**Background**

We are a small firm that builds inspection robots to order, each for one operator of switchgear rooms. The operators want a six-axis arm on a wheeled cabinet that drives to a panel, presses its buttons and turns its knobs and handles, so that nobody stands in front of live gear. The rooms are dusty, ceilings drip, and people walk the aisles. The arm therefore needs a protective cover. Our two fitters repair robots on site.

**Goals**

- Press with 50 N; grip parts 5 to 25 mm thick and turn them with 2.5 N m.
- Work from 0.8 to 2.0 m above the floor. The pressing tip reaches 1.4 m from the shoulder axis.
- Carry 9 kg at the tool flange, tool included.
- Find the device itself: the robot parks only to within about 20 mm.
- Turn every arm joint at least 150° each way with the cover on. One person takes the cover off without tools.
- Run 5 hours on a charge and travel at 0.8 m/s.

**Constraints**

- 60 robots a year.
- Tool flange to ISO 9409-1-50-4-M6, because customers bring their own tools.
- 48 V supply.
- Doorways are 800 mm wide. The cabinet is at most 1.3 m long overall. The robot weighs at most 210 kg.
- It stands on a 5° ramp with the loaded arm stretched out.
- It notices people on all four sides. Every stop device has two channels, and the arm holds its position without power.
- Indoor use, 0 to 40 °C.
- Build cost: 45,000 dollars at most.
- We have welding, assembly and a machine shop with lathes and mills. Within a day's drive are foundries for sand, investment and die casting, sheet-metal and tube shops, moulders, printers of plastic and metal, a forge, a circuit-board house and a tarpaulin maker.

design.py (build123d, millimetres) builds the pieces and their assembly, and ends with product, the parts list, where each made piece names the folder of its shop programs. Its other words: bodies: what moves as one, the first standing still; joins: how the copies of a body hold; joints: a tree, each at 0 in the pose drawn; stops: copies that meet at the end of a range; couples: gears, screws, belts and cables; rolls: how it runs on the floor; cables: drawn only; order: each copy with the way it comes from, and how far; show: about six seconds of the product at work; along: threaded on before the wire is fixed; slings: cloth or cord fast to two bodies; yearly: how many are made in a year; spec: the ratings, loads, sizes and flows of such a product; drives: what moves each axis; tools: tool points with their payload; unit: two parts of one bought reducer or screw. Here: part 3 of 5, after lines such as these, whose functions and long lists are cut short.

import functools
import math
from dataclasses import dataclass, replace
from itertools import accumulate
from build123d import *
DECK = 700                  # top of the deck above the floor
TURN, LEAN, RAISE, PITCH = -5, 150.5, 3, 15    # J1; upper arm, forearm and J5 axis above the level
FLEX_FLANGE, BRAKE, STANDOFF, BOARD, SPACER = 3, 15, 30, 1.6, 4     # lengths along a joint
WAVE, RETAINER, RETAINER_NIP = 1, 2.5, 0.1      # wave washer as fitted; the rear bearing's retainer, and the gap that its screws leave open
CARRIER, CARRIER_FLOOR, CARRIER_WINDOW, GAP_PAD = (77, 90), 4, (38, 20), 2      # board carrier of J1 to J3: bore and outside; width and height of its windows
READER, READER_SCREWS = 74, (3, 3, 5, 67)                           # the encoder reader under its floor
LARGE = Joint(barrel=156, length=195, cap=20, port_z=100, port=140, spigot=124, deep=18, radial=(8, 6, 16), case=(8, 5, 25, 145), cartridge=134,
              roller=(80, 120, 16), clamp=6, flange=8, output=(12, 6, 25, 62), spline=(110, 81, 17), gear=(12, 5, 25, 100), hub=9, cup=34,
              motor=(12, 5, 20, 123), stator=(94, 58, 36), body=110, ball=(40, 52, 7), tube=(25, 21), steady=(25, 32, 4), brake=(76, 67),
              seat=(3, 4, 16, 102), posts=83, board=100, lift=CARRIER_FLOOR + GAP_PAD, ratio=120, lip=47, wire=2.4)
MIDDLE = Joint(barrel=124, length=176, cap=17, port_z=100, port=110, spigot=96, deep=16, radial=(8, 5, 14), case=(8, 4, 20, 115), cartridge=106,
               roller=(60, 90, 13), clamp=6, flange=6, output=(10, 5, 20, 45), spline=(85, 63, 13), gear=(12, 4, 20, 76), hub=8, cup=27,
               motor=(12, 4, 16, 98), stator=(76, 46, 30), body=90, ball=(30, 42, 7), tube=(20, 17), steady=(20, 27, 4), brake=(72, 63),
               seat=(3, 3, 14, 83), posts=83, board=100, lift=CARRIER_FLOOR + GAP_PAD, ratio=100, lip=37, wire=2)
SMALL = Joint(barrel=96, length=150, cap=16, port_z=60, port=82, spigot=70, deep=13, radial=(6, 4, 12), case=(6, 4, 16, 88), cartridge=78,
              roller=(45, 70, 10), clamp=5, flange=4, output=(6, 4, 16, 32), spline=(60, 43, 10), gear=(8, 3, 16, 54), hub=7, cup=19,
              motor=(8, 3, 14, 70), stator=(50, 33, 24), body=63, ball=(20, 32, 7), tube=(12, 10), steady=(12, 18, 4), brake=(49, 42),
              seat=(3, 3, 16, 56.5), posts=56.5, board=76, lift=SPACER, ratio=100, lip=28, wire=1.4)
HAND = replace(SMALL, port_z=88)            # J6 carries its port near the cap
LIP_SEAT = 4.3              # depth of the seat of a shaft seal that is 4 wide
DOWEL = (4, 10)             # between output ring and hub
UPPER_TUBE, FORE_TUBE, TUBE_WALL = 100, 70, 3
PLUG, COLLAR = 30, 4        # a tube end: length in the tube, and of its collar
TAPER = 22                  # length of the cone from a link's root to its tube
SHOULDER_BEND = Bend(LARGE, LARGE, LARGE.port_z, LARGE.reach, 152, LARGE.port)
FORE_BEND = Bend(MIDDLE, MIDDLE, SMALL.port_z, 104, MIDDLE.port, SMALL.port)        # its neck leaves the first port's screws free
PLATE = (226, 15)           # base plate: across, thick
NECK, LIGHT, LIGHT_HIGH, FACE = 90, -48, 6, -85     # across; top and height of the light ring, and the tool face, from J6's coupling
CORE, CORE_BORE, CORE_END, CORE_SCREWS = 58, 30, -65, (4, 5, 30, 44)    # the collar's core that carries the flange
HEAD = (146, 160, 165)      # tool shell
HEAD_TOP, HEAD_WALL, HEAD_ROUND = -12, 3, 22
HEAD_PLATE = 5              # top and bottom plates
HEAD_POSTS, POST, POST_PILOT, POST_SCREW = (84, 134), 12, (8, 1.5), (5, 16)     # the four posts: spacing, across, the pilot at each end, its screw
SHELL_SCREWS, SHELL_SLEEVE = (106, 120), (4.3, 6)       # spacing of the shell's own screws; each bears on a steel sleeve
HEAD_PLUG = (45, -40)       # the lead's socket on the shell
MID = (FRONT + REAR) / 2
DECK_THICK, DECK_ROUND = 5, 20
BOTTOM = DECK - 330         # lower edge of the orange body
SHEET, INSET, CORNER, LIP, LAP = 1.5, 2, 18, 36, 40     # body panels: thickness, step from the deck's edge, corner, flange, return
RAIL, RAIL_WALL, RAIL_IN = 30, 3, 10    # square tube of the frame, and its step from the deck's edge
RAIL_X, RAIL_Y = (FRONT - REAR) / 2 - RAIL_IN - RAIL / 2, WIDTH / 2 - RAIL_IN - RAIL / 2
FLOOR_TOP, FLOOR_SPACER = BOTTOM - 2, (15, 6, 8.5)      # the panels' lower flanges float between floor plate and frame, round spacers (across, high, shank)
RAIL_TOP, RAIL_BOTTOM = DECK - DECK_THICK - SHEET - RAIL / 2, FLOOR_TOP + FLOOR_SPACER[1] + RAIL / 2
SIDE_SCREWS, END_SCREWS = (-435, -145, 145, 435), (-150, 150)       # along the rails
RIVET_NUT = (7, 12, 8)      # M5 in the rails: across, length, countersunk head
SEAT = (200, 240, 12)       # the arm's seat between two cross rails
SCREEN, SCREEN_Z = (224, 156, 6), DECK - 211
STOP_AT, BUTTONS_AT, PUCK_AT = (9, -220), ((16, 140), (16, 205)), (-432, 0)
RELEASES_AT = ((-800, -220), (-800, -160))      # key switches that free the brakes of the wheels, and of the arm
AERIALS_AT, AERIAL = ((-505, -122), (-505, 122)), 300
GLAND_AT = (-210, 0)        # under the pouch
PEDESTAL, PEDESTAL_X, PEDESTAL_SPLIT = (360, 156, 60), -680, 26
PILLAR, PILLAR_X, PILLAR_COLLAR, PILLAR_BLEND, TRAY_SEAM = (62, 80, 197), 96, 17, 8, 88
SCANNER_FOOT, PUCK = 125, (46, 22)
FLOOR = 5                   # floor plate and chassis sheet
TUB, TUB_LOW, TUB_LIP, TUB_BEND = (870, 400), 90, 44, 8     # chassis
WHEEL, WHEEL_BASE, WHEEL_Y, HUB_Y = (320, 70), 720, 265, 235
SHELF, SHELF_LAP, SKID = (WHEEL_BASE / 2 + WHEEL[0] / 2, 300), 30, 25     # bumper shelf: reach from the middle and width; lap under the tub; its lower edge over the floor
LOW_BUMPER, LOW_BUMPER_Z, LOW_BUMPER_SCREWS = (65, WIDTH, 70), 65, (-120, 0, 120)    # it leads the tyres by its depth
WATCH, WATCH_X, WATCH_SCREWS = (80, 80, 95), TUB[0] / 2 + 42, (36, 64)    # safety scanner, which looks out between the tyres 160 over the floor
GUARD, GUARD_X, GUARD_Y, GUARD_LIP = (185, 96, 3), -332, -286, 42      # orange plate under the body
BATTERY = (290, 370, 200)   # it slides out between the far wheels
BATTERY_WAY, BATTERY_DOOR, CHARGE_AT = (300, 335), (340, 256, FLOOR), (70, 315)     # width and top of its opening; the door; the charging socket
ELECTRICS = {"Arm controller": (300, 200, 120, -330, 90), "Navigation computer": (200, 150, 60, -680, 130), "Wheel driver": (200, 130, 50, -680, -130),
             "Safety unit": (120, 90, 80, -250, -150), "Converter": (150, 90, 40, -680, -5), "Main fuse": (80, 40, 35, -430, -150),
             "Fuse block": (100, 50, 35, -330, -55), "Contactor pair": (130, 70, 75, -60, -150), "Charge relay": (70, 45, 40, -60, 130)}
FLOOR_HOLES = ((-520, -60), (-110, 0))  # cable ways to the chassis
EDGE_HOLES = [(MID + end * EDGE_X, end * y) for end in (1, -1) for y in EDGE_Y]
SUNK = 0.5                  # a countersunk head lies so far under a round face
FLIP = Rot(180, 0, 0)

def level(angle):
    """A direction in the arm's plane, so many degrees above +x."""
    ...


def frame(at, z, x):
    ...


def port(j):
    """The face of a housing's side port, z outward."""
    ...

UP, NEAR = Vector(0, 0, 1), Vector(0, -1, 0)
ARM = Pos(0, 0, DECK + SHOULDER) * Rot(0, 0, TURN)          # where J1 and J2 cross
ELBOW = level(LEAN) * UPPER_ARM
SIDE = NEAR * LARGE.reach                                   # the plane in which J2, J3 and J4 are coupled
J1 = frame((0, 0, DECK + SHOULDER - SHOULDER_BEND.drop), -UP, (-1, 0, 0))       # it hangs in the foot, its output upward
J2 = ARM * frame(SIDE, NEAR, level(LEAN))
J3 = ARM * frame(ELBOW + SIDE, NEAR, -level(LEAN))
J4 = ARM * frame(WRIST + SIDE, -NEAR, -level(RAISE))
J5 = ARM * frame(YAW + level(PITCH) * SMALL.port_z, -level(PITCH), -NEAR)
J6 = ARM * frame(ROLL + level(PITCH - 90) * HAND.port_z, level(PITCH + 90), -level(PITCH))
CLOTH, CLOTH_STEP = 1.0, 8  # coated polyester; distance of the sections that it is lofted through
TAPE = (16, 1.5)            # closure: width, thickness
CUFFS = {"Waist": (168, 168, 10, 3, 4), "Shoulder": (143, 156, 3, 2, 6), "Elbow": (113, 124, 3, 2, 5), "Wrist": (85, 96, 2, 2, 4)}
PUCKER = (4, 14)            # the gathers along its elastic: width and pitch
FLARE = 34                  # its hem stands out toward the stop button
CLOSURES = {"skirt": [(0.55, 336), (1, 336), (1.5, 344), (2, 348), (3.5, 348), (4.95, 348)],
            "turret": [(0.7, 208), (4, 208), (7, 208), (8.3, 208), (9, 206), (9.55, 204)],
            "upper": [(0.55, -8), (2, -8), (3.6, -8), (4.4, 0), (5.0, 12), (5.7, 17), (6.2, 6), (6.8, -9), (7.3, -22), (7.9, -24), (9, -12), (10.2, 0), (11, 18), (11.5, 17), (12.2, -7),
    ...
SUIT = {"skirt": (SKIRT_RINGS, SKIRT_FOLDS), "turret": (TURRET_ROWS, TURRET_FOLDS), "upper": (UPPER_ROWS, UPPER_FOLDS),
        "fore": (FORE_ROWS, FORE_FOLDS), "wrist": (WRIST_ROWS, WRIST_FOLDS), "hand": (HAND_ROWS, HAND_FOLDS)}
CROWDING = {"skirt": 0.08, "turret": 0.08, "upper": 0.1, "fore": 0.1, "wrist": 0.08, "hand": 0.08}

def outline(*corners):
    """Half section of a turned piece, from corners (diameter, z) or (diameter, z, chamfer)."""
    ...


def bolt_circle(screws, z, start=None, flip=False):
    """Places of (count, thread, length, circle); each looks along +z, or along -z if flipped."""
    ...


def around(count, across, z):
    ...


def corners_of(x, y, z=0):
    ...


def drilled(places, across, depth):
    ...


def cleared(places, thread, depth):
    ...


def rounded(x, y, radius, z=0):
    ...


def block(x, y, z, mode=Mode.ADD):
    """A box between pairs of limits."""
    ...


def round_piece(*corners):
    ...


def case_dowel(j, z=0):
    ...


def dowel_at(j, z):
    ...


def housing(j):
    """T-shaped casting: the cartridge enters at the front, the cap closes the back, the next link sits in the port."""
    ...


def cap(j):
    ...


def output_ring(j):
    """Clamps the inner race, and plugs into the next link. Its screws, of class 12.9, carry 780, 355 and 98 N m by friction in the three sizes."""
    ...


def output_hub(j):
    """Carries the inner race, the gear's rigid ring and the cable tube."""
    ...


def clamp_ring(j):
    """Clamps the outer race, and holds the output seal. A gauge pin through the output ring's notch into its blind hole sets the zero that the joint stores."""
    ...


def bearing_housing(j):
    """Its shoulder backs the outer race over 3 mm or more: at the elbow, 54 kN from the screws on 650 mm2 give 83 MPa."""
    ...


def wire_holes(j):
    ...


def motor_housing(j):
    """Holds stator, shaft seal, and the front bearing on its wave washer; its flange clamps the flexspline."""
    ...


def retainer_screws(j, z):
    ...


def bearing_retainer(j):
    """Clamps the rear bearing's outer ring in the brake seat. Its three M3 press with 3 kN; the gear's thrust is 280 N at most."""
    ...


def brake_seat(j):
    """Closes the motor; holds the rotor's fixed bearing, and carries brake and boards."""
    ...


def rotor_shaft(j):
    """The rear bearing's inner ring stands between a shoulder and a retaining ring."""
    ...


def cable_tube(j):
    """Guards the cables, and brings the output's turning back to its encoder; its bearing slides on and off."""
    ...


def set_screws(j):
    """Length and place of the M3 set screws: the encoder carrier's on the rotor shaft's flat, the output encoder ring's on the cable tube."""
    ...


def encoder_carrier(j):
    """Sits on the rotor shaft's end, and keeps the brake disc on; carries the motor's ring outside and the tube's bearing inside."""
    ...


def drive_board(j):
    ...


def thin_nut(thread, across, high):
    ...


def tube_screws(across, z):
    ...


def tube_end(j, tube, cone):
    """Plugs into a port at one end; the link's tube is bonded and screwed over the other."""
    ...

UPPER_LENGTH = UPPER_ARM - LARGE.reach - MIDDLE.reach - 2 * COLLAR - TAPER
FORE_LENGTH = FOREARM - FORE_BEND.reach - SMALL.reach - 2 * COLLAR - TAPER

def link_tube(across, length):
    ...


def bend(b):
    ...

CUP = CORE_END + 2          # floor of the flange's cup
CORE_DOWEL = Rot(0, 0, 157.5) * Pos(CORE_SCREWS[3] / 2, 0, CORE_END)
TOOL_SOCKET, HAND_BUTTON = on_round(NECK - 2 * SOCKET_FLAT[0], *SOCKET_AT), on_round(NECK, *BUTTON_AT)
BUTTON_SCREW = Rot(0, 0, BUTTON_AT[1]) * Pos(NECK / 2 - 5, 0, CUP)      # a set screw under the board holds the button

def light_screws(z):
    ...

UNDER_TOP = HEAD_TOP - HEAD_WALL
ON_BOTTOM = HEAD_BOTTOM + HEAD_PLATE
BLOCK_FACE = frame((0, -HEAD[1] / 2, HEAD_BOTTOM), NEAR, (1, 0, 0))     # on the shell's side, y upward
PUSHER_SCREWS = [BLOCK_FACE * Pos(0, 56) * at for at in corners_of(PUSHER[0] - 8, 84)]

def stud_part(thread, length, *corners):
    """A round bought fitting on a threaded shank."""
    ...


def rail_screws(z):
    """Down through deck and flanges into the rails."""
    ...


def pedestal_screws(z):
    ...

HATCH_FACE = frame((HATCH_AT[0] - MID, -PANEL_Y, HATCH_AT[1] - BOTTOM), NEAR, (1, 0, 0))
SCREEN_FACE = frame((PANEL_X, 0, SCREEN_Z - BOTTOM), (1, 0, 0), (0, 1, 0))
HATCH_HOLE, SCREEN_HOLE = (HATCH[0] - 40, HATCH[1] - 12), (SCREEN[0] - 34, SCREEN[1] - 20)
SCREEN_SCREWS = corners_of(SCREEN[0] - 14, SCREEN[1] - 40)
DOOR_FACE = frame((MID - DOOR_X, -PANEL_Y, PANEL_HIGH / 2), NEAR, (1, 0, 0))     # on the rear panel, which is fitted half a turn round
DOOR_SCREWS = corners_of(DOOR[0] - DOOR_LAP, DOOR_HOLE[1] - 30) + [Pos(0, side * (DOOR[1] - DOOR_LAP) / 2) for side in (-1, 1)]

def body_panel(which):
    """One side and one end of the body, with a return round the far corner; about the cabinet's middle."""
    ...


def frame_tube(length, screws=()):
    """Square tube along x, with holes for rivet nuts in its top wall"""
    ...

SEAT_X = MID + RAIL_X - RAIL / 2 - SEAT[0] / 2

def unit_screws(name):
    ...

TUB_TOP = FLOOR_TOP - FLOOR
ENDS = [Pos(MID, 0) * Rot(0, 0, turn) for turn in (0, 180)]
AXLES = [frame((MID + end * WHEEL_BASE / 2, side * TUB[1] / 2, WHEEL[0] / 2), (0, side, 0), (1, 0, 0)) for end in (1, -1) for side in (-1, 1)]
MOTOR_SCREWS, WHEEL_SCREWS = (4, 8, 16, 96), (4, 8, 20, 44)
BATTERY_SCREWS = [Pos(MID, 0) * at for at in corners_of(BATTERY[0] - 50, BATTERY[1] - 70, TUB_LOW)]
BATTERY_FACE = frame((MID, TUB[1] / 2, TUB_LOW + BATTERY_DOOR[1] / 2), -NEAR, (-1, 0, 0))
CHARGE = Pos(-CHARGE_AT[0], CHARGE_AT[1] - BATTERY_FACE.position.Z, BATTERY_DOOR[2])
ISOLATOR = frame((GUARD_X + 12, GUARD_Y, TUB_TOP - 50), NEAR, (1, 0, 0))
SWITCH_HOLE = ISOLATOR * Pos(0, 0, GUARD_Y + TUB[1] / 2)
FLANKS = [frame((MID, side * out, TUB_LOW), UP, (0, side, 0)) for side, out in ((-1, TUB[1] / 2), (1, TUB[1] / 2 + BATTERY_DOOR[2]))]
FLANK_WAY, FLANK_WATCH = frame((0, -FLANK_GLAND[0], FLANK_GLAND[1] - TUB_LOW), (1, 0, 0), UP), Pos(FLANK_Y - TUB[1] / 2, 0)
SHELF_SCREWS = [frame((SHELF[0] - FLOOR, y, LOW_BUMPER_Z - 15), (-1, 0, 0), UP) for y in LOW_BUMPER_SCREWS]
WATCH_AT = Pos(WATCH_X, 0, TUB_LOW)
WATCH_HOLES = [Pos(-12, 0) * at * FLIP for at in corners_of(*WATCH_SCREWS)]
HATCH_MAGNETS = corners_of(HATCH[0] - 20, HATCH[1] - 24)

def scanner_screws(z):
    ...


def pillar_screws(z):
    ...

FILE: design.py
def make_pedestal():
    """Lid of the tray, with the scanner's seat and the pillar."""
    low, top = PEDESTAL_SPLIT, PEDESTAL[2]
    with BuildPart() as lid:
        extrude(rounded(PEDESTAL[0] - 4, PEDESTAL[1] - 4, 34, low), amount=top - low)
        fillet(lid.edges().group_by(Axis.Z)[-1], 7)
        extrude(rounded(PEDESTAL[0], PEDESTAL[1], 36, low), amount=6)
        with BuildSketch(Plane.XY.offset(low)):
            with Locations((0, 0)):
                RectangleRounded(128, PEDESTAL[1] - 1, 4)
        extrude(amount=top - low)
        extrude(Pos(PILLAR_X, 0) * rounded(PILLAR[0], PILLAR[1], 12, top - 4), amount=PILLAR[2] - top + 4)
        fillet(next(face for face in lid.faces().filter_by(Plane.XY) if face.inner_wires()).inner_wires()[0].edges(), PILLAR_BLEND)
        with Locations((0, 0, top)):    # the blend gives way to the scanner's foot
            Cylinder(SCANNER_FOOT / 2 + 1, PILLAR_BLEND, align=(Align.CENTER, Align.CENTER, Align.MIN), mode=Mode.SUBTRACT)
        extrude(Pos(PILLAR_X, 0) * rounded(PILLAR[0] + 4, PILLAR[1] + 4, 14, PILLAR[2]), amount=-PILLAR_COLLAR)
        with BuildPart(mode=Mode.SUBTRACT):
            extrude(rounded(PEDESTAL[0] - 12, PEDESTAL[1] - 12, 30, low), amount=top - low - 4)
            extrude(Pos(PILLAR_X, 0) * rounded(PILLAR[0] - 6, PILLAR[1] - 6, 9, low), amount=PILLAR[2] - low)
            with Locations(*pedestal_screws(low)):
                Cylinder(8, 2 * top, mode=Mode.SUBTRACT)
            with Locations(*[(PILLAR_X + side * (PILLAR[0] / 2 - 1.5), 0, low) for side in (-1, 1)]):      # ribs under the pillar
                Box(3, PEDESTAL[1], 2 * (top - low), mode=Mode.SUBTRACT)
            with Locations(*pillar_screws(PILLAR[2] - 6)):
                Cylinder(5, 12, mode=Mode.SUBTRACT)
        with BuildSketch(*pedestal_screws(low + 6)):
            Rectangle(10, 10)
        extrude(amount=top, mode=Mode.SUBTRACT)
        cleared(pedestal_screws(low + 6), 4, 6)
        drilled(pillar_screws(PILLAR[2]), 5, 12)    # heat-set inserts M4
        cleared(scanner_screws(top - 4), 4, 4)
        drilled([Pos(0, 0, top)], 30, 4)
    return lid.part


def make_pillar_cap():
    low = PILLAR[2]
    with BuildPart() as cover:
        extrude(Pos(PILLAR_X, 0) * rounded(PILLAR[0] + 4, PILLAR[1] + 4, 14, low), amount=15)
        chamfer(cover.edges().group_by(Axis.Z)[-1], 2)
        extrude(Pos(PILLAR_X, 0) * rounded(PILLAR[0] - 8, PILLAR[1] - 26, 6, low), amount=12, mode=Mode.SUBTRACT)
        with BuildSketch(*pillar_screws(low + 4)):
            with Locations((0, 0)):
                SlotOverall(9, 8.5, rotation=90)
        extrude(amount=12, mode=Mode.SUBTRACT)
        for at in pillar_screws(low + 4):
            block((at.position.X - 4.25, at.position.X + 4.25), (at.position.Y, 2 * at.position.Y), (low + 4, low + 16), Mode.SUBTRACT)
        cleared(pillar_screws(low + 4), 4, 4)
    return cover.part


# ---------------------------------------------------------------- bought parts of the cabinet
def scanner_foot():
    with BuildPart() as foot:
        revolve(outline((0, 0), (SCANNER_FOOT, 0), (SCANNER_FOOT, 10, 0.5), (108, 10), (108, 24), (0, 24)), Axis.Z)
        with Locations((0, 0, 10)):
            with PolarLocations(55.5, 6, 15):   # struts past the window, each on a lug
                Box(4, 3, 88, align=(Align.CENTER, Align.CENTER, Align.MIN))
                Box(12, 12, 9, align=(Align.CENTER, Align.CENTER, Align.MIN))
        drilled(scanner_screws(0), 4, 8)
    return foot.part


def scanner_head():
    return round_piece((0, 98), (116, 98, 2), (116, 112, 2), (106, 112), (106, 128), (112, 128), (112, 136, 2), (96, 136), (96, 164, 8), (0, 164))


def beacon():
    with BuildPart() as lamp:
        revolve(outline((0, 164), (52, 164), (52, 186), (0, 186)), Axis.Z)
        fillet(lamp.edges().sort_by(Axis.Z)[-1], 14)
    return lamp.part


def beacon_dome():
    with BuildPart() as cover:
        with BuildSketch(Plane.XZ):
            with Locations((0, 164)):
                Ellipse(39, 29)
                Ellipse(37.5, 27.5, mode=Mode.SUBTRACT)
                Rectangle(40, 30, align=Align.MIN, mode=Mode.INTERSECT)
        revolve(axis=Axis.Z)
    return cover.part


def stop_switch():
    with BuildPart() as switch:
        add(stud_part(22, 45, (33, 0), (33, 13, 1), (26, 13), (26, 16), (0, 16)))
        with Locations((0, 0, 9)):
            with PolarLocations(16.5, 8):       # flutes in its collar
                Box(3, 4, 10, mode=Mode.SUBTRACT)
    return switch.part


def puck_aerial():
    """A fluted cap on a base, with a seam between them."""
    across, high = PUCK
    with BuildPart() as puck:
        add(stud_part(12, 14, (across, 0), (across, 5), (across - 2, 5), (across - 2, 6), (across, 6), (across, high, 3), (0, high)))
        with Locations((0, 0, high)):
            with PolarLocations(across / 2 + 1, 16):
                Cylinder(2.5, high, mode=Mode.SUBTRACT)
    return puck.part


def key_switch():
    """As it stands in service, with its key out"""
    with BuildPart() as switch:
        add(stud_part(19, 32, (23, 0), (23, 5, 1), (14, 5), (14, 4), (0, 4)))
        block((-4, 4), (-1, 1), (-12, 4), Mode.SUBTRACT)
    return switch.part


def mushroom():
    with BuildPart() as knob:
        revolve(outline((0, 16), (30, 16), (30, 23), (40, 25), (40, 38), (0, 38)), Axis.Z)
        fillet(knob.edges().sort_by(Axis.Z)[-1], 6)
    return knob.part


def screen_bezel():
    with BuildPart() as bezel:
        extrude(rounded(SCREEN[0], SCREEN[1], 4), amount=SCREEN[2])
        extrude(rounded(SCREEN_HOLE[0] - 2, SCREEN_HOLE[1] - 2, 4), amount=-28)
        extrude(rounded(SCREEN[0] - 40, SCREEN[1] - 40, 1, SCREEN[2]), amount=-3, mode=Mode.SUBTRACT)
        drilled([at * FLIP for at in SCREEN_SCREWS], 4, 5.5)
    return bezel.part


def screen_glass():
    """Bonded into the bezel, with 1.5 mm of room all round."""
    with BuildPart() as glass:
        extrude(rounded(SCREEN[0] - 43, SCREEN[1] - 43, 1, SCREEN[2] - 3), amount=2)
    return glass.part


def electric_unit(name):
    """A cased unit with a mounting plate."""
    length, width, high, x, y = ELECTRICS[name]
    with BuildPart() as unit:
        extrude(rounded(length, width, 4), amount=high)
        extrude(rounded(length + 32, width, 4), amount=3)
        cleared([Pos(-x, -y, 3) * at for at in unit_screws(name)], 4, 3)
    return unit.part


BATTERY_NUTS = [Pos(-MID, 0, -TUB_LOW) * at * FLIP for at in BATTERY_SCREWS]


def battery():
    with BuildPart() as pack:
        extrude(rounded(*BATTERY[:2], 8), amount=BATTERY[2])
        drilled(BATTERY_NUTS, 6, 10)
    return pack.part


def grommet(across):
    """For sheet 5 mm thick, which lies under z = 0."""
    bore, rim = across - 5, across + 5
    return round_piece((bore, -FLOOR - 2, 0.8), (rim, -FLOOR - 2, 0.8), (rim, -FLOOR), (across, -FLOOR), (across, 0), (rim, 0), (rim, 2, 0.8), (bore, 2, 0.8))


def small_gland():
    with BuildPart() as gland:
        revolve(outline((0, -8), (12, -8), (12, 5.5), (16.7, 5.5), (16.7, 16), (15.9, 17.1), (12, 22), (0, 22)), Axis.Z)
        add(thin_nut(8, 15, 3.5))
        drilled([Pos(0, 0, 22)], 6.6, 30)
    return gland.part


def rivet_nut():
    """Drawn before it is set, without the bulge behind the wall"""
    across, length, head = RIVET_NUT
    return round_piece((5, -length), (across, -length), (across, (across - head) / 2), (head, 0), (5.4, 0), (5.4, -5), (5, -5))


def lock_nut():
    with BuildPart() as nut:
        add(thin_nut(8, 13, 6.8))
        revolve(outline((8, 6.8), (12.2, 6.8), (10.4, 9.2), (8, 9.2)), Axis.Z)
    return nut.part


def wheel_motor():
    with BuildPart() as motor:
        revolve(outline((0, -150), (80, -150, 3), (80, -64), (90, -64), (90, -20), (112, -20), (112, -FLOOR), (60.2, -FLOOR), (60.2, -18), (0, -18)), Axis.Z)
        drilled(bolt_circle(MOTOR_SCREWS, -FLOOR), 8, 16)
    return motor.part


HUB_FACE = HUB_Y - TUB[1] / 2


def wheel_hub():
    with BuildPart() as hub:
        revolve(outline((0, -17.9), (60, -17.9), (60, HUB_FACE), (24.9, HUB_FACE), (24.9, HUB_FACE + 6, 1), (0, HUB_FACE + 6)), Axis.Z)
        drilled(bolt_circle(WHEEL_SCREWS, HUB_FACE), 8, 16)
    return hub.part


def wheel():
    inner, outer = WHEEL_Y - TUB[1] / 2 - WHEEL[1] / 2, WHEEL_Y - TUB[1] / 2 + WHEEL[1] / 2
    with BuildPart() as tyre:
        revolve(outline((25, HUB_FACE), (190, HUB_FACE), (200, inner), (WHEEL[0], inner, 12), (WHEEL[0], outer, 12), (200, outer), (190, HUB_FACE + 8), (25, HUB_FACE + 8)), Axis.Z)
        cleared(bolt_circle(WHEEL_SCREWS, HUB_FACE + 8), 8, 8)
    return tyre.part


def bumper():
    """Safety edge on an aluminium rail; about the end rail's screws, z = 0 under the floor plate."""
    out = RAIL_IN + RAIL / 2
    with BuildPart() as edge:
        block((out, out + 24), (-RAIL_Y, RAIL_Y), (-34, 20))
        fillet(edge.edges().group_by(Axis.X)[-1], 11)
        block((-14, out), (-RAIL_Y + 20, RAIL_Y - 20), (-4, 0))
        cleared([Pos(0, y) for y in END_SCREWS], 5, 4)
    return edge.part


def low_bumper():
    """Foam bumper on an aluminium rail: it switches within 10 mm and gives 40 more"""
    deep, wide, high = LOW_BUMPER
    with BuildPart() as foam:
        block((SHELF[0], SHELF[0] + deep), (-wide / 2, wide / 2), (LOW_BUMPER_Z - high / 2, LOW_BUMPER_Z + high / 2))
        fillet(foam.edges().group_by(Axis.X)[-1], 25)
        drilled([at * Pos(0, 0, -FLOOR) for at in SHELF_SCREWS], 6, 9)
    return foam.part


def safety_scanner():
    with BuildPart() as scanner:
        extrude(rounded(*WATCH[:2], 8), amount=55)
        revolve(outline((0, 55), (62, 55), (74, WATCH[2] - 10), (76, WATCH[2] - 10), (76, WATCH[2], 2), (0, WATCH[2])), Axis.Z)
        drilled(WATCH_HOLES, 5, 9)
    return scanner.part


def floor_spacer():
    across, high, shank = FLOOR_SPACER
    return round_piece((5.5, 0.5 - FLOOR), (shank, 0.5 - FLOOR, 0.3), (shank, 0), (across, 0), (across, high, 1), (5.5, high))


# ================================================================ suit
def through(rows, t):
    """The row at a fractional place t, on curves that pass through the given rows and never overshoot them."""
    k = max(min(int(t), len(rows) - 2), 0)
    s, out = t - k, []
    for before, a, b, after in zip(rows[max(k - 1, 0)], rows[k], rows[k + 1], rows[min(k + 2, len(rows) - 1)]):
        rise = b - a
        p, q = (2 * rise * v / (rise + v) if rise * v > 0 else 0 for v in (a - before if k else rise, after - b if k < len(rows) - 2 else rise))
        out.append(a + s * (p + s * (3 * rise - 2 * p - q + s * (p + q - 2 * rise))))
    return out


def sleeve(rows):
    """A sleeve that bends in the XY plane: its point at row t, so many degrees round from the outer seam."""
    row = functools.cache(lambda t: through(rows, t))

    def spot(t, angle):
        xi, yi, xo, yo, up, down, inner, outer = row(t)
        c, s = math.cos(math.radians(angle)), math.sin(math.radians(angle))
        n = outer if c > 0 else inner
        r = (abs(c) ** n + abs(s) ** n) ** (-1 / n)
        return (xi + xo) / 2 + (xo - xi) / 2 * r * c, (yi + yo) / 2 + (yo - yi) / 2 * r * c, (up if s > 0 else down) * r * s
    return spot


def skirt(rings):
    """The skirt with its pouch, Y upward: its point at ring t, so many degrees round from the front seam."""
    def spot(t, angle):
        angle %= 360
        marks = [through([ring[k] for ring in rings], t) for k in range(len(rings[0]))]
        marks[2][1] += FLARE * (max(t - 2, 0) / 3) ** 1.5 * (angle < 180)
        marks = [(marks[1][0], -marks[1][1], marks[1][2]), *marks, (marks[-2][0], -marks[-2][1], marks[-2][2])]
        place = min(angle, 360 - angle) / 180 * (len(marks) - 3)
        k = min(int(place), len(marks) - 4)
        s = place - k
        x, out, high = (b + s * (c - a + s * (2 * a - 5 * b + 4 * c - d + s * (3 * (b - c) + d - a))) / 2 for a, b, c, d in zip(*marks[k:k + 4]))
        far, waist = math.hypot(x, out), rings[0][0][0]
        grow = (waist if t <= 1 else max(far, waist + 5 * (t - 1))) / far
        return x * grow, high, out * grow * (1 if angle <= 180 else -1)
    return spot


def plain(name):
    return (skirt if name == "skirt" else sleeve)(SUIT[name][0])


def trace(spot, marks, steps=5):
    """Points along a line that is given by (row, angle) marks on the cloth."""
    return [spot(*through(marks, k / steps)) for k in range((len(marks) - 1) * steps + 1)]


def nearest(p, line):
    """How far p lies from a line of points, and at what part of its length."""
    k = min(range(len(line)), key=lambda i: math.dist(p, line[i]))
    best = (math.dist(p, line[k]), k)
    for i in range(max(k - 1, 0), min(k + 1, len(line) - 1)):
        a, b = line[i], line[i + 1]
        s = min(max(sum((u - v) * (w - v) for u, v, w in zip(p, a, b)) / math.dist(a, b) ** 2, 0), 1)
        best = min(best, (math.dist(p, [v + (w - v) * s for v, w in zip(a, b)]), i + s))
    return best[0], best[1] / (len(line) - 1)


def outward(spot, t, angle):
    along, around = (Vector(spot(t + dt, angle + da)) - Vector(spot(t - dt, angle - da)) for dt, da in ((0.02, 0), (0, 1)))
    normal = along.cross(around).normalized()
    return normal if normal.dot(Vector(spot(t, angle)) - Vector(spot(t, angle + 180))) > 0 else -normal


@functools.cache
def draped(name):
    """The cloth's inner face with its folds; they die out at the cuffs, and along a closure."""
    (rows, folds), spot = SUIT[name], plain(name)
    ridges = [(trace(spot, marks), high, wide) for high, wide, *marks in folds]
    tape = trace(spot, CLOSURES[name])

    def folded(t, angle):
        p, lift = spot(t, angle), 0
        for line, high, wide in ridges:
            if math.dist(p, line[len(line) // 2]) < 0.8 * math.dist(line[0], line[-1]) + 3 * wide:
                far, part = nearest(p, line)
                lift += (high * math.exp(-(far / wide) ** 2) * (0.15 + 0.85 * math.sin(math.pi * part) ** 0.7)) ** 3
        lift = lift ** (1 / 3) * min(max(min(t - 0.6, len(rows) - 1.3 - t), 0), 1)
        lift *= min(max((nearest(p, tape)[0] - TAPE[0]) / 12, 0), 1)
        normal = outward(spot, t, angle)
        return Vector(p) + Vector(normal.X, normal.Y, normal.Z if angle % 180 else 0) * lift
    return folded


@functools.cache
def panel_grid(name, side):
    """Points on the inner face of one of a sleeve's two panels: CLOTH_STEP apart, and closer where it turns sharply."""
    rows, spot = SUIT[name][0], plain(name)
    girth = max(sum(math.dist(spot(t, a), spot(t, a + 10)) for a in range(0, 180, 10)) for t in range(len(rows)))
    step, fine = min(CLOTH_STEP, girth / 36), [k / 40 for k in range(40 * len(rows) - 39)]
    lines = [[Vector(spot(b, angle)) - Vector(spot(a, angle)) for a, b in zip(fine, fine[1:])] for angle in range(0, 181, 45)]
    run = [0, *accumulate(max(line[k].length + CROWDING[name] * line[k].get_angle(line[max(k - 1, 0)]) * (line[k].length > 0.05) for line in lines) for k in range(len(fine) - 1))]
    count, across, places = round(run[-1] / step), round(girth / step), [0]
    for i in (0.08, 0.25, 0.55, *range(1, count), count - 0.55, count - 0.25, count - 0.08):     # the hems must lie flat
        k = next(k for k, s in enumerate(run) if s > run[-1] * i / count)
        places.append(fine[k] - (run[k] - run[-1] * i / count) / (run[k] - run[k - 1]) / 40)
    return [[draped(name)(t, side * 180 * k / across) for k in range(across + 1)] for t in (*places, len(rows) - 1)]


def tangent(before, p, after):
    return sum((step.normalized() for step in (p - before, after - p) if step.length), Vector())


def thickened(grid, thickness):
    """The grid moved outward; its ends and seams stay in their planes."""
    out = []
    for i, row in enumerate(grid):
        before, after = grid[max(i - 1, 0)], grid[min(i + 1, len(grid) - 1)]
        flat = (row[0] - row[-1]).cross(UP).normalized()
        out.append([])
        for k, p in enumerate(row):
            normal = tangent(before[k], p, after[k]).cross(tangent(row[max(k - 1, 0)], p, row[min(k + 1, len(row) - 1)])).normalized()
            if i in (0, len(grid) - 1):
                normal -= flat * normal.dot(flat)
            if k in (0, len(row) - 1):
                normal -= UP * normal.Z
            out[-1].append(normal.normalized())
    way = math.copysign(thickness, out[0][len(grid[0]) // 2].Z * grid[0][len(grid[0]) // 2].Z)
    return [[p + normal * way for p, normal in zip(*pair)] for pair in zip(grid, out)]


def curve(row):
    return Edge.make_spline(row, parameters=list(range(len(row))))


def skin(inner, outer):
    """The solid between two grids of points, lofted through their rows."""
    return Solid.make_loft([Wire([curve(a), Edge.make_line(a[-1], b[-1]), curve(b[::-1]), Edge.make_line(b[0], a[0])]) for a, b in zip(inner, outer)])


def cloth_panel(name, side):
    with BuildPart() as panel:
        add(skin(panel_grid(name, side), thickened(panel_grid(name, side), CLOTH)))
    return panel.part


def closure_tape(name):
    """Hook-and-loop closure, sewn along the cloth."""
    marks, spot, inner, outer = CLOSURES[name], plain(name), [], []
    fine = [through(marks, k / 40) for k in range(40 * len(marks) - 39)]
    run = [0, *accumulate(math.dist(spot(*a), spot(*b)) for a, b in zip(fine, fine[1:]))]
    count = round(2 * run[-1] / CLOTH_STEP)
    for i in range(count + 1):
        k = next((k for k, s in enumerate(run) if s > run[-1] * i / count), len(run) - 1)
        t, angle = through(marks, (k - (run[k] - run[-1] * i / count) / (run[k] - run[k - 1])) / 40)
        ahead = Vector(spot(*fine[min(k + 8, len(fine) - 1)])) - Vector(spot(*fine[max(k - 8, 0)]))
        across = ahead.cross(outward(spot, t, angle)).normalized()
        square = Plane(spot(t, angle), z_dir=across.cross(outward(spot, t, angle)))
        row = [(t, angle)]
        for way in (1, -1):
            u, v = t, angle
            for step in range(8):
                along, around = ((Vector(spot(u + du, v + dv)) - Vector(spot(u, v))) / (du + dv) for du, dv in ((0.01, 0), (0, 0.2)))
                e, f, g, p, q = along.dot(along), along.dot(around), around.dot(around), along.dot(across), around.dot(across)
                scale = way * TAPE[0] / 16 / (e * g - f * f)
                u, v = u + (p * g - q * f) * scale, v + (q * e - p * f) * scale
                if step % 4 == 3:
                    row.insert(len(row) if way > 0 else 0, (u, v))
        for face, lift in ((inner, CLOTH), (outer, CLOTH + TAPE[1])):
            face.append([(Vector(spot(*at)) + outward(spot, *at) * lift).project_to_plane(square) for at in row])
    with BuildPart() as tape:
        add(skin(inner, outer))
    return tape.part


def cuff(name):
    """A gaiter of thin cloth, pushed together between a hem that ends at z = 0 and the next. It lies on both; its pleats are drawn as one wall"""
    first, second, sewn, gap, lap = CUFFS[name]
    inner, outer, start = first + 2 * CLOTH, second + 2 * CLOTH, -sewn if first == second else gap - 1.5
    with BuildPart() as band:
        with BuildSketch(Plane.XY.offset(start)):
            with PolarLocations((outer + CLOTH) / 2, round(math.pi * outer / PUCKER[1])):
                Circle(PUCKER[0] / 2)
            Circle((outer + CLOTH) / 2, mode=Mode.SUBTRACT)
        extrude(amount=gap + lap - start)
        revolve(outline((inner, -sewn), (inner + 2 * CLOTH, -sewn), (outer + 2 * CLOTH, gap - 1.5), (outer + 2 * CLOTH, gap + lap), (outer, gap + lap), (outer, gap - 0.7), (inner, 0)), Axis.Z)
    return band.part


# ================================================================ pieces that come in several sizes
def make_large_housing():
    return housing(LARGE)


def make_large_cap():
    return cap(LARGE)


def make_large_output_ring():
    return output_ring(LARGE)


def make_large_output_hub():
    return output_hub(LARGE)


def make_large_clamp_ring():
    return clamp_ring(LARGE)


def make_large_bearing_housing():
    return bearing_housing(LARGE)


def make_large_motor_housing():
    return motor_housing(LARGE)


def make_large_brake_seat():
    return brake_seat(LARGE)


def make_large_bearing_retainer():
    return bearing_retainer(LARGE)


def make_large_rotor_shaft():
    return rotor_shaft(LARGE)


def make_large_cable_tube():
    return cable_tube(LARGE)


def make_large_encoder_carrier():
    return encoder_carrier(LARGE)

def make_middle_housing():
    return housing(MIDDLE)


def make_middle_cap():
    return cap(MIDDLE)


def make_middle_output_ring():
    return output_ring(MIDDLE)


def make_middle_output_hub():
    return output_hub(MIDDLE)


def make_middle_clamp_ring():
    return clamp_ring(MIDDLE)


def make_middle_bearing_housing():
    return bearing_housing(MIDDLE)


def make_middle_motor_housing():
    return motor_housing(MIDDLE)


def make_middle_brake_seat():
    return brake_seat(MIDDLE)


def make_middle_bearing_retainer():
    return bearing_retainer(MIDDLE)


def make_middle_rotor_shaft():
    return rotor_shaft(MIDDLE)


def make_middle_cable_tube():
    return cable_tube(MIDDLE)


def make_middle_encoder_carrier():
    return encoder_carrier(MIDDLE)


def make_small_housing():
    return housing(SMALL)


def make_small_cap():
    return cap(SMALL)


def make_small_output_ring():
    return output_ring(SMALL)


def make_small_output_hub():
    return output_hub(SMALL)


def make_small_clamp_ring():
    return clamp_ring(SMALL)


def make_small_bearing_housing():
    return bearing_housing(SMALL)


def make_small_motor_housing():
    return motor_housing(SMALL)


def make_small_brake_seat():
    return brake_seat(SMALL)


def make_small_bearing_retainer():
    return bearing_retainer(SMALL)


def make_small_rotor_shaft():
    return rotor_shaft(SMALL)


def make_small_cable_tube():
    return cable_tube(SMALL)


def make_small_encoder_carrier():
    return encoder_carrier(SMALL)


def make_hand_housing():
    return housing(HAND)


def make_large_drive_board():
    return drive_board(LARGE)


def make_small_drive_board():
    return drive_board(SMALL)


def make_shoulder_bend():
    return bend(SHOULDER_BEND)


def make_forearm_bend():
    return bend(FORE_BEND)


def make_large_tube_end():
    return tube_end(LARGE, UPPER_TUBE, TAPER)


def make_middle_tube_end():
    return tube_end(MIDDLE, UPPER_TUBE, 0)


def make_forearm_root():
    return tube_end(MIDDLE, FORE_TUBE, TAPER)


def make_small_tube_end():
    return tube_end(SMALL, FORE_TUBE, 0)


def make_upper_tube():
    return link_tube(UPPER_TUBE, UPPER_LENGTH)


def make_forearm_tube():
    return link_tube(FORE_TUBE, FORE_LENGTH)


def make_front_panel():
    return body_panel("front")


def make_rear_panel():
    return body_panel("rear")


def make_side_rail():
    return frame_tube(2 * RAIL_X + RAIL, SIDE_SCREWS)


def make_cross_rail():
    return frame_tube(2 * RAIL_Y - RAIL, END_SCREWS)


def make_seat_rail():
    return frame_tube(2 * RAIL_Y - RAIL)


def make_post():
    return frame_tube(RAIL_TOP - RAIL_BOTTOM - RAIL)


def make_skirt_first_panel():
    return cloth_panel("skirt", 1)


def make_skirt_second_panel():
    return cloth_panel("skirt", -1)


def make_turret_hood_first_panel():
    return cloth_panel("turret", 1)


def make_turret_hood_second_panel():
    return cloth_panel("turret", -1)


def make_upper_sleeve_first_panel():
    return cloth_panel("upper", 1)


def make_upper_sleeve_second_panel():
    return cloth_panel("upper", -1)


def make_forearm_sleeve_first_panel():
    return cloth_panel("fore", 1)


def make_forearm_sleeve_second_panel():
    return cloth_panel("fore", -1)


def make_wrist_sleeve_first_panel():
    return cloth_panel("wrist", 1)


def make_wrist_sleeve_second_panel():
    return cloth_panel("wrist", -1)


def make_wrist_cover_first_panel():
    return cloth_panel("hand", 1)


def make_wrist_cover_second_panel():
    return cloth_panel("hand", -1)


# ================================================================ where each copy stands, and the order in which it goes in
PLACES, BODIES, JOINS, ORDER, CABLES = {}, {"cabinet": []}, [], [], []
SIZE = {LARGE: "Large", MIDDLE: "Middle", SMALL: "Small", HAND: "Small"}
HEADS = {"cap": "Cap screw", "flat": "Countersunk screw", "button": "Button screw"}
WORLD = Pos()


def vector(v):
    return [round(c, 5) for c in v]


def axis_of(at, way=(0, 0, 1)):
    return vector((at * Pos(*way)).position - at.position)


def copy_of(piece, at, body):
    PLACES.setdefault(piece, []).append(at)
    name = f"{piece}-{len(PLACES[piece])}"
    BODIES.setdefault(body, []).append(name)
    return name


def place_of(name):
    piece, number = name.rsplit("-", 1)
    return PLACES[piece][int(number) - 1]


class Steps:
    """Steps of assembly in one frame: a group that is built aside, or the robot itself."""

    def __init__(self, name, at=WORLD, body="cabinet"):
        self.name, self.at, self.body, self.steps = name, at, body, [] if name else ORDER

    def step(self, copies, travel, way=None):
        """The copies come from so far along z (from below, if it is negative), or along another frame's z."""
        first = not self.steps
        self.steps.append({"put": copies} if first else {"put": copies, "from": axis_of(self.at * (way or WORLD), (0, 0, math.copysign(1, travel))), "travel": abs(travel)})

    def put(self, piece, travel=0, at=WORLD, body=None, join=None, way=None):
        """One copy, or one at each of a list of places; join is (other copy, kind)."""
        copies = [copy_of(piece, self.at * place, body or self.body) for place in (at if isinstance(at, list) else [at])]
        self.step(copies, travel, way)
        JOINS.extend([name, *join] for name in copies if join)
        return copies if isinstance(at, list) else copies[0]

    def unit(self, parts, travel, at=WORLD, way=None):
        """The parts (piece, body) of one bought unit."""
        copies = [copy_of(piece, self.at * at, body or self.body) for piece, body in parts]
        self.step(copies, travel, way)
        return copies

    def screws(self, head, thread, length, places, body=None, clear=2):
        piece, batches = f"{HEADS[head]} M{thread}x{length}", {}
        for place in places:
            batches.setdefault(tuple(round(c, 3) for c in axis_of(place)), []).append(place)
        return [name for batch in batches.values() for name in self.put(piece, length + clear, batch, body, way=batch[0])]

    def stretch(self, piece, at, body=None, join=None):
        """A ring that is stretched or squeezed into its place."""
        name = copy_of(piece, self.at * at, body or self.body)
        self.steps.append({"put": [name], "in_place": "opened"})
        JOINS.extend([[name, *join]] if join else [])
        return name

    def take(self, group, travel, way=None):
        if group.name not in [step.get("group") for step in ORDER]:
            ORDER.append({"group": group.name, "steps": group.steps})
        self.step(["@" + group.name], travel, way)

    def done(self):
        ORDER.append({"group": self.name, "steps": self.steps})
        return self


# Every screw that goes into metal gets medium thread locker, which is not listed as a join
ROBOT = Steps(None)
MOTORS, GEARS = {}, {}


def build_joint(name, j, at, coupling, fixed, turning, shell):
    """One joint as a group. The housing belongs to the body "fixed", the output to "turning"; coupling is the port that it plugs into.
    The rotor goes in with its front bearing through a guide sleeve, against the pull of its magnets; the gear is filled with grease.
    The rear bearing comes clamped in the brake seat, and is pressed on by its inner ring while the shaft's front end stands on the anvil.
    With the two set screws undone, the encoder rings, the brake and the motor come off backward."""
    size, rotor_body, out = SIZE[j], name + " rotor", at.inverse() * coupling
    (long, on_shaft), (short, on_tube) = set_screws(j)

    def bearing(group, kind, z, travel, inner, outer):
        return group.unit([(f"{size} {kind} inner ring", inner), (f"{size} {kind} outer ring", outer)], travel, Pos(0, 0, z))

    shaft = Steps(name + " rotor", at, rotor_body)
    spindle = shaft.put(size + " rotor shaft")
    magnets = shaft.put(size + " rotor", -j.tail, join=(spindle, "glue"))
    JOINS.append([bearing(shaft, "rotor bearing", j.fore, -50, rotor_body, fixed)[0], spindle, "press"])
    shaft.done()

    seat = Steps(name + " brake seat", at, fixed)
    seat.put(size + " brake seat")
    JOINS.append([bearing(seat, "rotor bearing", j.aft, -15, rotor_body, fixed)[0], spindle, "press"])
    seat.put(size + " bearing retainer", -8, Pos(0, 0, j.aft - RETAINER))
    seat.screws("flat", 3, 8, retainer_screws(j, j.aft - RETAINER))
    seat.done()

    motor = Steps(name + " motor", at, fixed)
    can = motor.put(size + " motor housing")
    # Both lip seals are sold 0.2 over their seat and 1 under their track; they are drawn as fitted, as plain rings
    motor.put(size + " shaft seal", 70, Pos(0, 0, j.lap - LIP_SEAT), join=(can, "press"))
    motor.put(size + " wave washer", 70, Pos(0, 0, j.lap))
    for place in wire_holes(j):
        motor.put(size + " wire bush", 15, place, join=(can, "glue"), way=place)
    coils = motor.put(size + " stator", 50, join=(can, "glue"))
    motor.take(shaft, 100)
    motor.take(seat, 50)
    motor.screws("cap", *j.seat[1:3], bolt_circle(j.seat, j.land, 0))
    motor.stretch(size + " shaft ring", Pos(0, 0, j.aft + j.ball[2]), rotor_body)
    cam = motor.put(size + " wave generator", -25, body=rotor_body, join=(spindle, "press"))       # the shaft's other end stands on the anvil
    motor.unit([(size + " brake", fixed), (size + " brake disc", rotor_body)], 30)
    motor.screws("cap", 3, 20, bolt_circle((3, j.brake[1]), j.rest + BRAKE, 30))
    carrier = motor.put(size + " encoder carrier", 15, body=rotor_body)
    motor.put(f"Set screw M3x{long}", 12, on_shaft, rotor_body, way=on_shaft)
    motor.put(size + " motor encoder ring", 10, Pos(0, 0, j.track - 2), rotor_body, (carrier, "glue"))
    motor.done()

    clamp = Steps(name + " clamp", at, fixed)
    clamp.put(size + " output seal", 8, Pos(0, 0, j.gap + 1), join=(clamp.put(size + " clamp ring"), "press"))
    clamp.done()

    race = Steps(name + " output bearing", at, fixed)
    sleeve = race.put(size + " bearing housing")
    race.put("Dowel 4x16", -20, case_dowel(j, j.race - 4), join=(sleeve, "press"))
    bearing(race, "roller bearing", j.race, -30, turning, fixed)
    race.done()

    joint = Steps(name, at, fixed)
    hub = joint.put(size + " output hub", 0, out, turning)
    tube = joint.put(size + " cable tube", 40, out, turning, (hub, "glue"))
    joint.put(size + " liner", j.length, out, turning, (tube, "glue"))
    rigid = joint.put(size + " rigid ring", j.length, out, turning)
    joint.screws("cap", *j.gear[1:3], [out * place for place in bolt_circle(j.gear, j.ring + j.spline[2])], turning)
    joint.put("Dowel 4x10", -12, out * dowel_at(j, j.race - 4)[0], turning, (hub, "press"))
    joint.take(race, -j.flex)
    joint.take(clamp, -20)
    ring = joint.put(size + " output ring", -25, out, turning)
    joint.screws("cap", *j.output[1:3], [out * place for place in bolt_circle(j.output, 0, flip=True)], turning)
    joint.stretch(size + " O-ring", out * Pos(0, 0, -2.5), turning)
    cup = joint.put(size + " flexspline", j.length)
    joint.take(motor, j.length)
    joint.screws("cap", *j.motor[1:3], bolt_circle(j.motor, j.mount + j.lug))
    JOINS.append([bearing(joint, "tube bearing", j.track - 4, 30, turning, rotor_body)[1], carrier, "glue"])
    joint.put(size + " output encoder ring", 25, out, turning)
    joint.put(f"Set screw M3x{short}", 30, out * on_tube, turning, way=out * on_tube)
    if j.cooled:
        stand = Steps(name + " board carrier", at, fixed)
        sink = stand.put("Board carrier", 0, Pos(0, 0, j.land))
        stand.put(size + " encoder reader", -40)
        stand.screws("cap", *READER_SCREWS[1:3], bolt_circle(READER_SCREWS, j.reader, flip=True), clear=35)
        joint.take(stand, 50)
        joint.put("Gap pad", 10, Pos(0, 0, j.drive - GAP_PAD), join=(sink, "glue"))
        joint.put("Short spacer", 6, bolt_circle((3, j.posts), j.drive - GAP_PAD))
    else:
        joint.put("Standoff", 10, bolt_circle((3, j.posts), j.rest))
        joint.put(size + " encoder reader", 15)
        joint.put("Spacer", 6, bolt_circle((3, j.posts), j.reader + BOARD))
    joint.put("Large drive board" if j.cooled else "Small drive board", 10, Pos(0, 0, j.drive))
    joint.screws("cap", 3, 45 if j.cooled else 12, bolt_circle((3, j.posts), j.drive + BOARD))
    joint.put(shell, j.length, at.inverse() * FOOT_AT if shell == "Foot" else WORLD)
    joint.screws("cap", *j.case[1:3], bolt_circle(j.case, j.gap, flip=True))
    MOTORS[name], GEARS[name] = [coils, magnets], [cam, cup if name == "shoulder" else rigid]
    return joint.done()


def couple(steps, j, face, body):
    """The radial screws of a port."""
    steps.screws("flat", *j.radial[1:], [face * place for place in around(j.radial[0], j.port - 2 * SUNK, -j.deep / 2)], body, 70)


def build_link(name, at, to, body, across, length, first, last):
    """A tube with its two ends, from one port to another; each end is (piece, size, cone).
    The epoxy cures in a jig that holds both spigots in line and both notches in one plane; the screws are tightened afterwards."""
    link, start, far = Steps(name, at, body), COLLAR + first[2], at.inverse() * to
    near_end = link.put(first[0])
    tube = link.put(name, PLUG + 10, Pos(0, 0, start), join=(near_end, "glue"))
    link.put(last[0], PLUG + 10, far, join=(tube, "glue"))
    link.screws("button", 5, 10, tube_screws(across, start + PLUG / 2) + tube_screws(across, start + length - PLUG / 2))
    link.stretch(SIZE[first[1]] + " O-ring", Pos(0, 0, -2.5))
    link.stretch(SIZE[last[1]] + " O-ring", far * Pos(0, 0, -2.5))
    return link.done()


# ---------------------------------------------------------------- frame, chassis and electrics
LIE, STAND, OVER = Rot(0, 0, 90), Rot(0, 90, 0), FLIP
welded = Steps("frame")
low = [welded.put("Cross rail", 0, Pos(MID - RAIL_X, 0, RAIL_BOTTOM) * LIE * OVER)]
low_sides = welded.put("Side rail", 40, [Pos(MID, side * RAIL_Y, RAIL_BOTTOM) * OVER for side in (-1, 1)])
low.append(welded.put("Cross rail", 40, Pos(MID + RAIL_X, 0, RAIL_BOTTOM) * LIE * OVER))
SEAT_RAIL_X = SEAT_X - SEAT[0] / 2 - RAIL / 2
posts = welded.put("Post", 40, [Pos(x, side * RAIL_Y, (RAIL_TOP + RAIL_BOTTOM) / 2) * STAND for side in (-1, 1) for x in (MID - RAIL_X, SEAT_RAIL_X, MID + RAIL_X)])
top_sides = welded.put("Side rail", 40, [Pos(MID, side * RAIL_Y, RAIL_TOP) for side in (-1, 1)])
top = welded.put("Cross rail", 40, [Pos(MID + end * RAIL_X, 0, RAIL_TOP) * LIE for end in (-1, 1)])
top = [*top, welded.put("Seat rail", 40, Pos(SEAT_RAIL_X, 0, RAIL_TOP) * LIE)]
arm_seat = welded.put("Arm seat", 30, Pos(0, 0, DECK - DECK_THICK - SEAT[2]))
# MIG fillet welds, made upside down in a jig on a flat table. Only then are the holes of the rivet nuts and of the arm's seat drilled,
# through one template with the deck's pattern, to +-0.1; it serves for the floor plate's side too. The rivet nuts are set after coating.
JOINS += [[cross, side, "weld"] for crosses, sides in ((low, low_sides), (top, top_sides)) for cross in crosses for side in sides]
JOINS += [[post, rails[k // 3], "weld"] for k, post in enumerate(posts) for rails in (low_sides, top_sides)] + [[arm_seat, rail, "weld"] for rail in top[1:]]
for rails, screws in ((low_sides + top_sides, SIDE_SCREWS), (low + top[:2], END_SCREWS)):
    for rail in rails:
        welded.put("Rivet nut", 15, [place_of(rail) * Pos(x, 0, RAIL / 2) for x in screws], join=(rail, "crimp"), way=place_of(rail))
welded.done()

chassis = Steps("chassis")
tub = chassis.put("Chassis tub")
chassis.put("Tub end", TUB_TOP, [frame((MID + end * (TUB[0] / 2 - 12), 0, TUB_LOW + FLOOR), (end, 0, 0), (0, end, 0)) for end in (-1, 1)], join=(tub, "weld"))
chassis.put("Bumper shelf", -40, ENDS, join=(tub, "weld"))
WHEELS = ["front near wheel", "front far wheel", "rear near wheel", "rear far wheel"]
for axle, body in zip(AXLES, WHEELS):
    MOTORS[body] = [copy_of("Wheel motor", axle, "cabinet"), copy_of("Wheel hub", axle, body)]
    chassis.steps.append({"put": MOTORS[body], "path": [axis_of(axle, (0, 0, -50)), [0, 0, TUB_TOP]]})
    chassis.screws("cap", *MOTOR_SCREWS[1:3], [axle * place for place in bolt_circle(MOTOR_SCREWS, 0)])
chassis.stretch("Tub grommet", SWITCH_HOLE)
chassis.put("Edge gland", 30, FLANKS[0] * FLANK_WAY, way=FLANKS[0] * FLANK_WAY)
for end in ENDS:
    chassis.put("Safety scanner", 40, end * WATCH_AT)
    chassis.screws("cap", 5, 12, [end * WATCH_AT * place * Pos(0, 0, FLOOR) for place in WATCH_HOLES])
    chassis.put("Low bumper", -40, end, way=end * SHELF_SCREWS[0])
    chassis.screws("cap", 6, 12, [end * place for place in SHELF_SCREWS])
chassis.done()

floor_plate = Steps("floor plate", Pos(0, 0, FLOOR_TOP))
floor_plate.put("Floor spacer", 10, sum(rail_screws(0), []), join=(floor_plate.put("Floor plate", 0, Pos(0, 0, -FLOOR)), "press"))
floor_plate.put("Edge gland", 30, [Pos(*spot) for spot in EDGE_HOLES])
for spot in FLOOR_HOLES:
    floor_plate.stretch("Floor grommet", Pos(*spot))
for unit, (*_, x, y) in ELECTRICS.items():
    floor_plate.put(unit, 130, Pos(x, y))
    floor_plate.screws("cap", 4, 8, [Pos(0, 0, 3) * place for place in unit_screws(unit)])
floor_plate.done()

door = Steps("battery door", BATTERY_FACE)
door.put("Battery door")
DOOR_WAY = BATTERY_FACE.inverse() * FLANKS[1] * FLANK_WAY
door.put("Edge gland", 30, DOOR_WAY)
door.put("Charging socket", 25, CHARGE)
door.put("Nut M20", -20, CHARGE * Pos(0, 0, -BATTERY_DOOR[2] - 4))
door.done()

CENTRE = Pos(MID, 0, BOTTOM)
front = Steps("front panel", CENTRE)
front_panel = front.put("Front panel")
JOINS.append([*front.unit([("Screen bezel", None), ("Screen glass", None)], 40, SCREEN_FACE, SCREEN_FACE), "glue"])
front.screws("cap", 4, 6, [SCREEN_FACE * place * Pos(0, 0, -SHEET) * FLIP for place in SCREEN_SCREWS])
front.done()

rear = Steps("rear panel", CENTRE * Rot(0, 0, 180))
rear.put("Clinch nut", -10, [DOOR_FACE * place * Pos(0, 0, -SHEET) * FLIP for place in DOOR_SCREWS], join=(rear.put("Rear panel"), "press"), way=DOOR_FACE)
rear.done()

guard = Steps("guard")
guard.put("Side guard")
guard.put("Isolator", 40, ISOLATOR, way=ISOLATOR)
guard.put("Nut M32", -30, ISOLATOR * Pos(0, 0, -GUARD[2] - 5), way=ISOLATOR)
guard.done()

deck = Steps("deck", Pos(0, 0, DECK))
deck.put("Deck", 0, Pos(0, 0, -DECK_THICK))
for parts, spots, thread in ((["Stop switch", "Stop mushroom"], [STOP_AT], 22), (["Deck button"], BUTTONS_AT, 19), (["Key switch"], RELEASES_AT, 19),
                             (["Aerial foot", "Aerial rod"], AERIALS_AT, 16), (["Puck aerial"], [PUCK_AT], 12), (["Deck gland"], [GLAND_AT], 20)):
    for spot in spots:
        deck.unit([(part, None) for part in parts], 60, Pos(*spot))
        deck.put(f"Nut M{thread}", -50, Pos(*spot, -DECK_THICK - 4))
deck.stretch("Deck grommet", Pos(PEDESTAL_X, 0))
deck.done()

sensor = Steps("sensor unit", Pos(PEDESTAL_X, 0, DECK))
pedestal = sensor.put("Pedestal")
sensor.put("Insert M4", 10, pillar_screws(PILLAR[2]), join=(pedestal, "press"))     # all inserts are melted in
sensor.unit([(part, None) for part in ("Scanner foot", "Scanner window", "Scanner head", "Beacon", "Beacon dome")], 200, Pos(0, 0, PEDESTAL[2]))
sensor.screws("cap", 4, 10, scanner_screws(PEDESTAL[2] - 4), clear=35)
sensor.put("Pillar cap", 60)
sensor.screws("cap", 4, 10, pillar_screws(PILLAR[2] + 4), clear=15)
sensor.done()

hatch = Steps("hatch", CENTRE * HATCH_FACE)
hatch_lid = hatch.put("Hatch")
JOINS += [[magnet, front_panel, "magnet"] for magnet in hatch.put("Magnet", -10, HATCH_MAGNETS, join=(hatch_lid, "glue"))]
hatch.done()

# ---------------------------------------------------------------- the arm's groups
FOOT_AT = Pos(0, 0, DECK + PLATE[1])
TURRET_AT = ARM * frame(-UP * SHOULDER_BEND.drop, -UP, NEAR)
BEND_AT = ARM * frame(ELBOW + SIDE, NEAR, level(RAISE))
TOOL_AT = J6 * Rot(0, 0, 180)
HEAD_AT = TOOL_AT * Pos(0, 0, FACE)
# name, size, place, the port that it plugs into, bodies of housing and output, housing
AXES = [("base", LARGE, J1, TURRET_AT, "cabinet", "turret", "Foot"),
        ("shoulder", LARGE, J2, TURRET_AT * SHOULDER_BEND.port, "upper arm", "turret", "Large housing"),
        ("elbow", MIDDLE, J3, BEND_AT, "upper arm", "forearm", "Middle housing"),
        ("wrist pitch", SMALL, J4, J5 * port(SMALL), "forearm", "wrist", "Small housing"),
        ("wrist yaw", SMALL, J5, J6 * port(HAND), "wrist", "hand", "Small housing"),
        ("tool roll", HAND, J6, TOOL_AT, "hand", "tool", "Hand housing")]
MODULES = [build_joint(*row) for row in AXES]
upper = build_link("Upper tube", J2 * port(LARGE), J3 * port(MIDDLE), "upper arm", UPPER_TUBE, UPPER_LENGTH, ("Large tube end", LARGE, TAPER), ("Middle tube end", MIDDLE, 0))
fore = build_link("Forearm tube", BEND_AT * FORE_BEND.port, J4 * port(SMALL), "forearm", FORE_TUBE, FORE_LENGTH, ("Forearm root", MIDDLE, TAPER), ("Small tube end", SMALL, 0))

collar = Steps("collar", TOOL_AT, "tool")
collar.put("Flange collar")
collar.steps.append({"put": [copy_of("Tool socket", TOOL_AT * TOOL_SOCKET, "tool")], "path": [axis_of(TOOL_AT * TOOL_SOCKET, (0, 0, -25)), axis_of(TOOL_AT, (0, 0, 50))]})
collar.put("Nut M8", 10, TOOL_SOCKET, way=TOOL_SOCKET)
collar.done()

# Neither button nor socket turns as it is fixed. The button's lead comes up through the board's bore.
# All four leads are plugged on the open board, with the collar held beside it; then the collar comes down over them.
flange = Steps("flange", TOOL_AT, "tool")
tool_flange = flange.put("Tool flange")
flange.put("Dowel 4x10", 15, CORE_DOWEL * Pos(0, 0, -DOWEL[1] / 2), join=(tool_flange, "press"))
flange.put("Hand button", 15, HAND_BUTTON, way=HAND_BUTTON)
flange.put("Set screw M3x3", 15, BUTTON_SCREW)
flange.put("Flange gap pad", 15, Pos(0, 0, CUP), join=(tool_flange, "glue"))
flange.put("Short spacer", 15, light_screws(CUP))
flange.put("Light board", 15, Pos(0, 0, CUP + 2))
flange.screws("cap", 3, 8, light_screws(CUP + 2 + BOARD))
flange.put("Light ring", 15, join=(tool_flange, "glue"))
flange.take(collar, 30)
flange.screws("cap", *CORE_SCREWS[1:3], bolt_circle(CORE_SCREWS, LIGHT + 6, 22.5))
flange.done()

cage = Steps("tool frame", HEAD_AT, "tool")
cage.put("Tool top plate", 0, Pos(0, 0, UNDER_TOP - HEAD_PLATE))
cage.put("Tool post", -20, corners_of(*HEAD_POSTS, ON_BOTTOM))
cage.screws("flat", *POST_SCREW, corners_of(*HEAD_POSTS, UNDER_TOP))
cage.done()

shell = Steps("tool shell", HEAD_AT, "tool")
tool_shell = shell.put("Tool shell")
shell.unit([("Head socket", None), ("Head plug", None)], 25, Pos(*HEAD_PLUG, HEAD_TOP))
shell.put("Nut M12", -20, Pos(*HEAD_PLUG, UNDER_TOP - 4))
shell.take(cage, -HEAD[2] - 10)
shell.put("Shell sleeve", 8, corners_of(*SHELL_SCREWS, UNDER_TOP))
shell.screws("button", 4, 8, corners_of(*SHELL_SCREWS, HEAD_TOP))
shell.put("Insert M3", 10, PUSHER_SCREWS, join=(tool_shell, "press"), way=BLOCK_FACE)
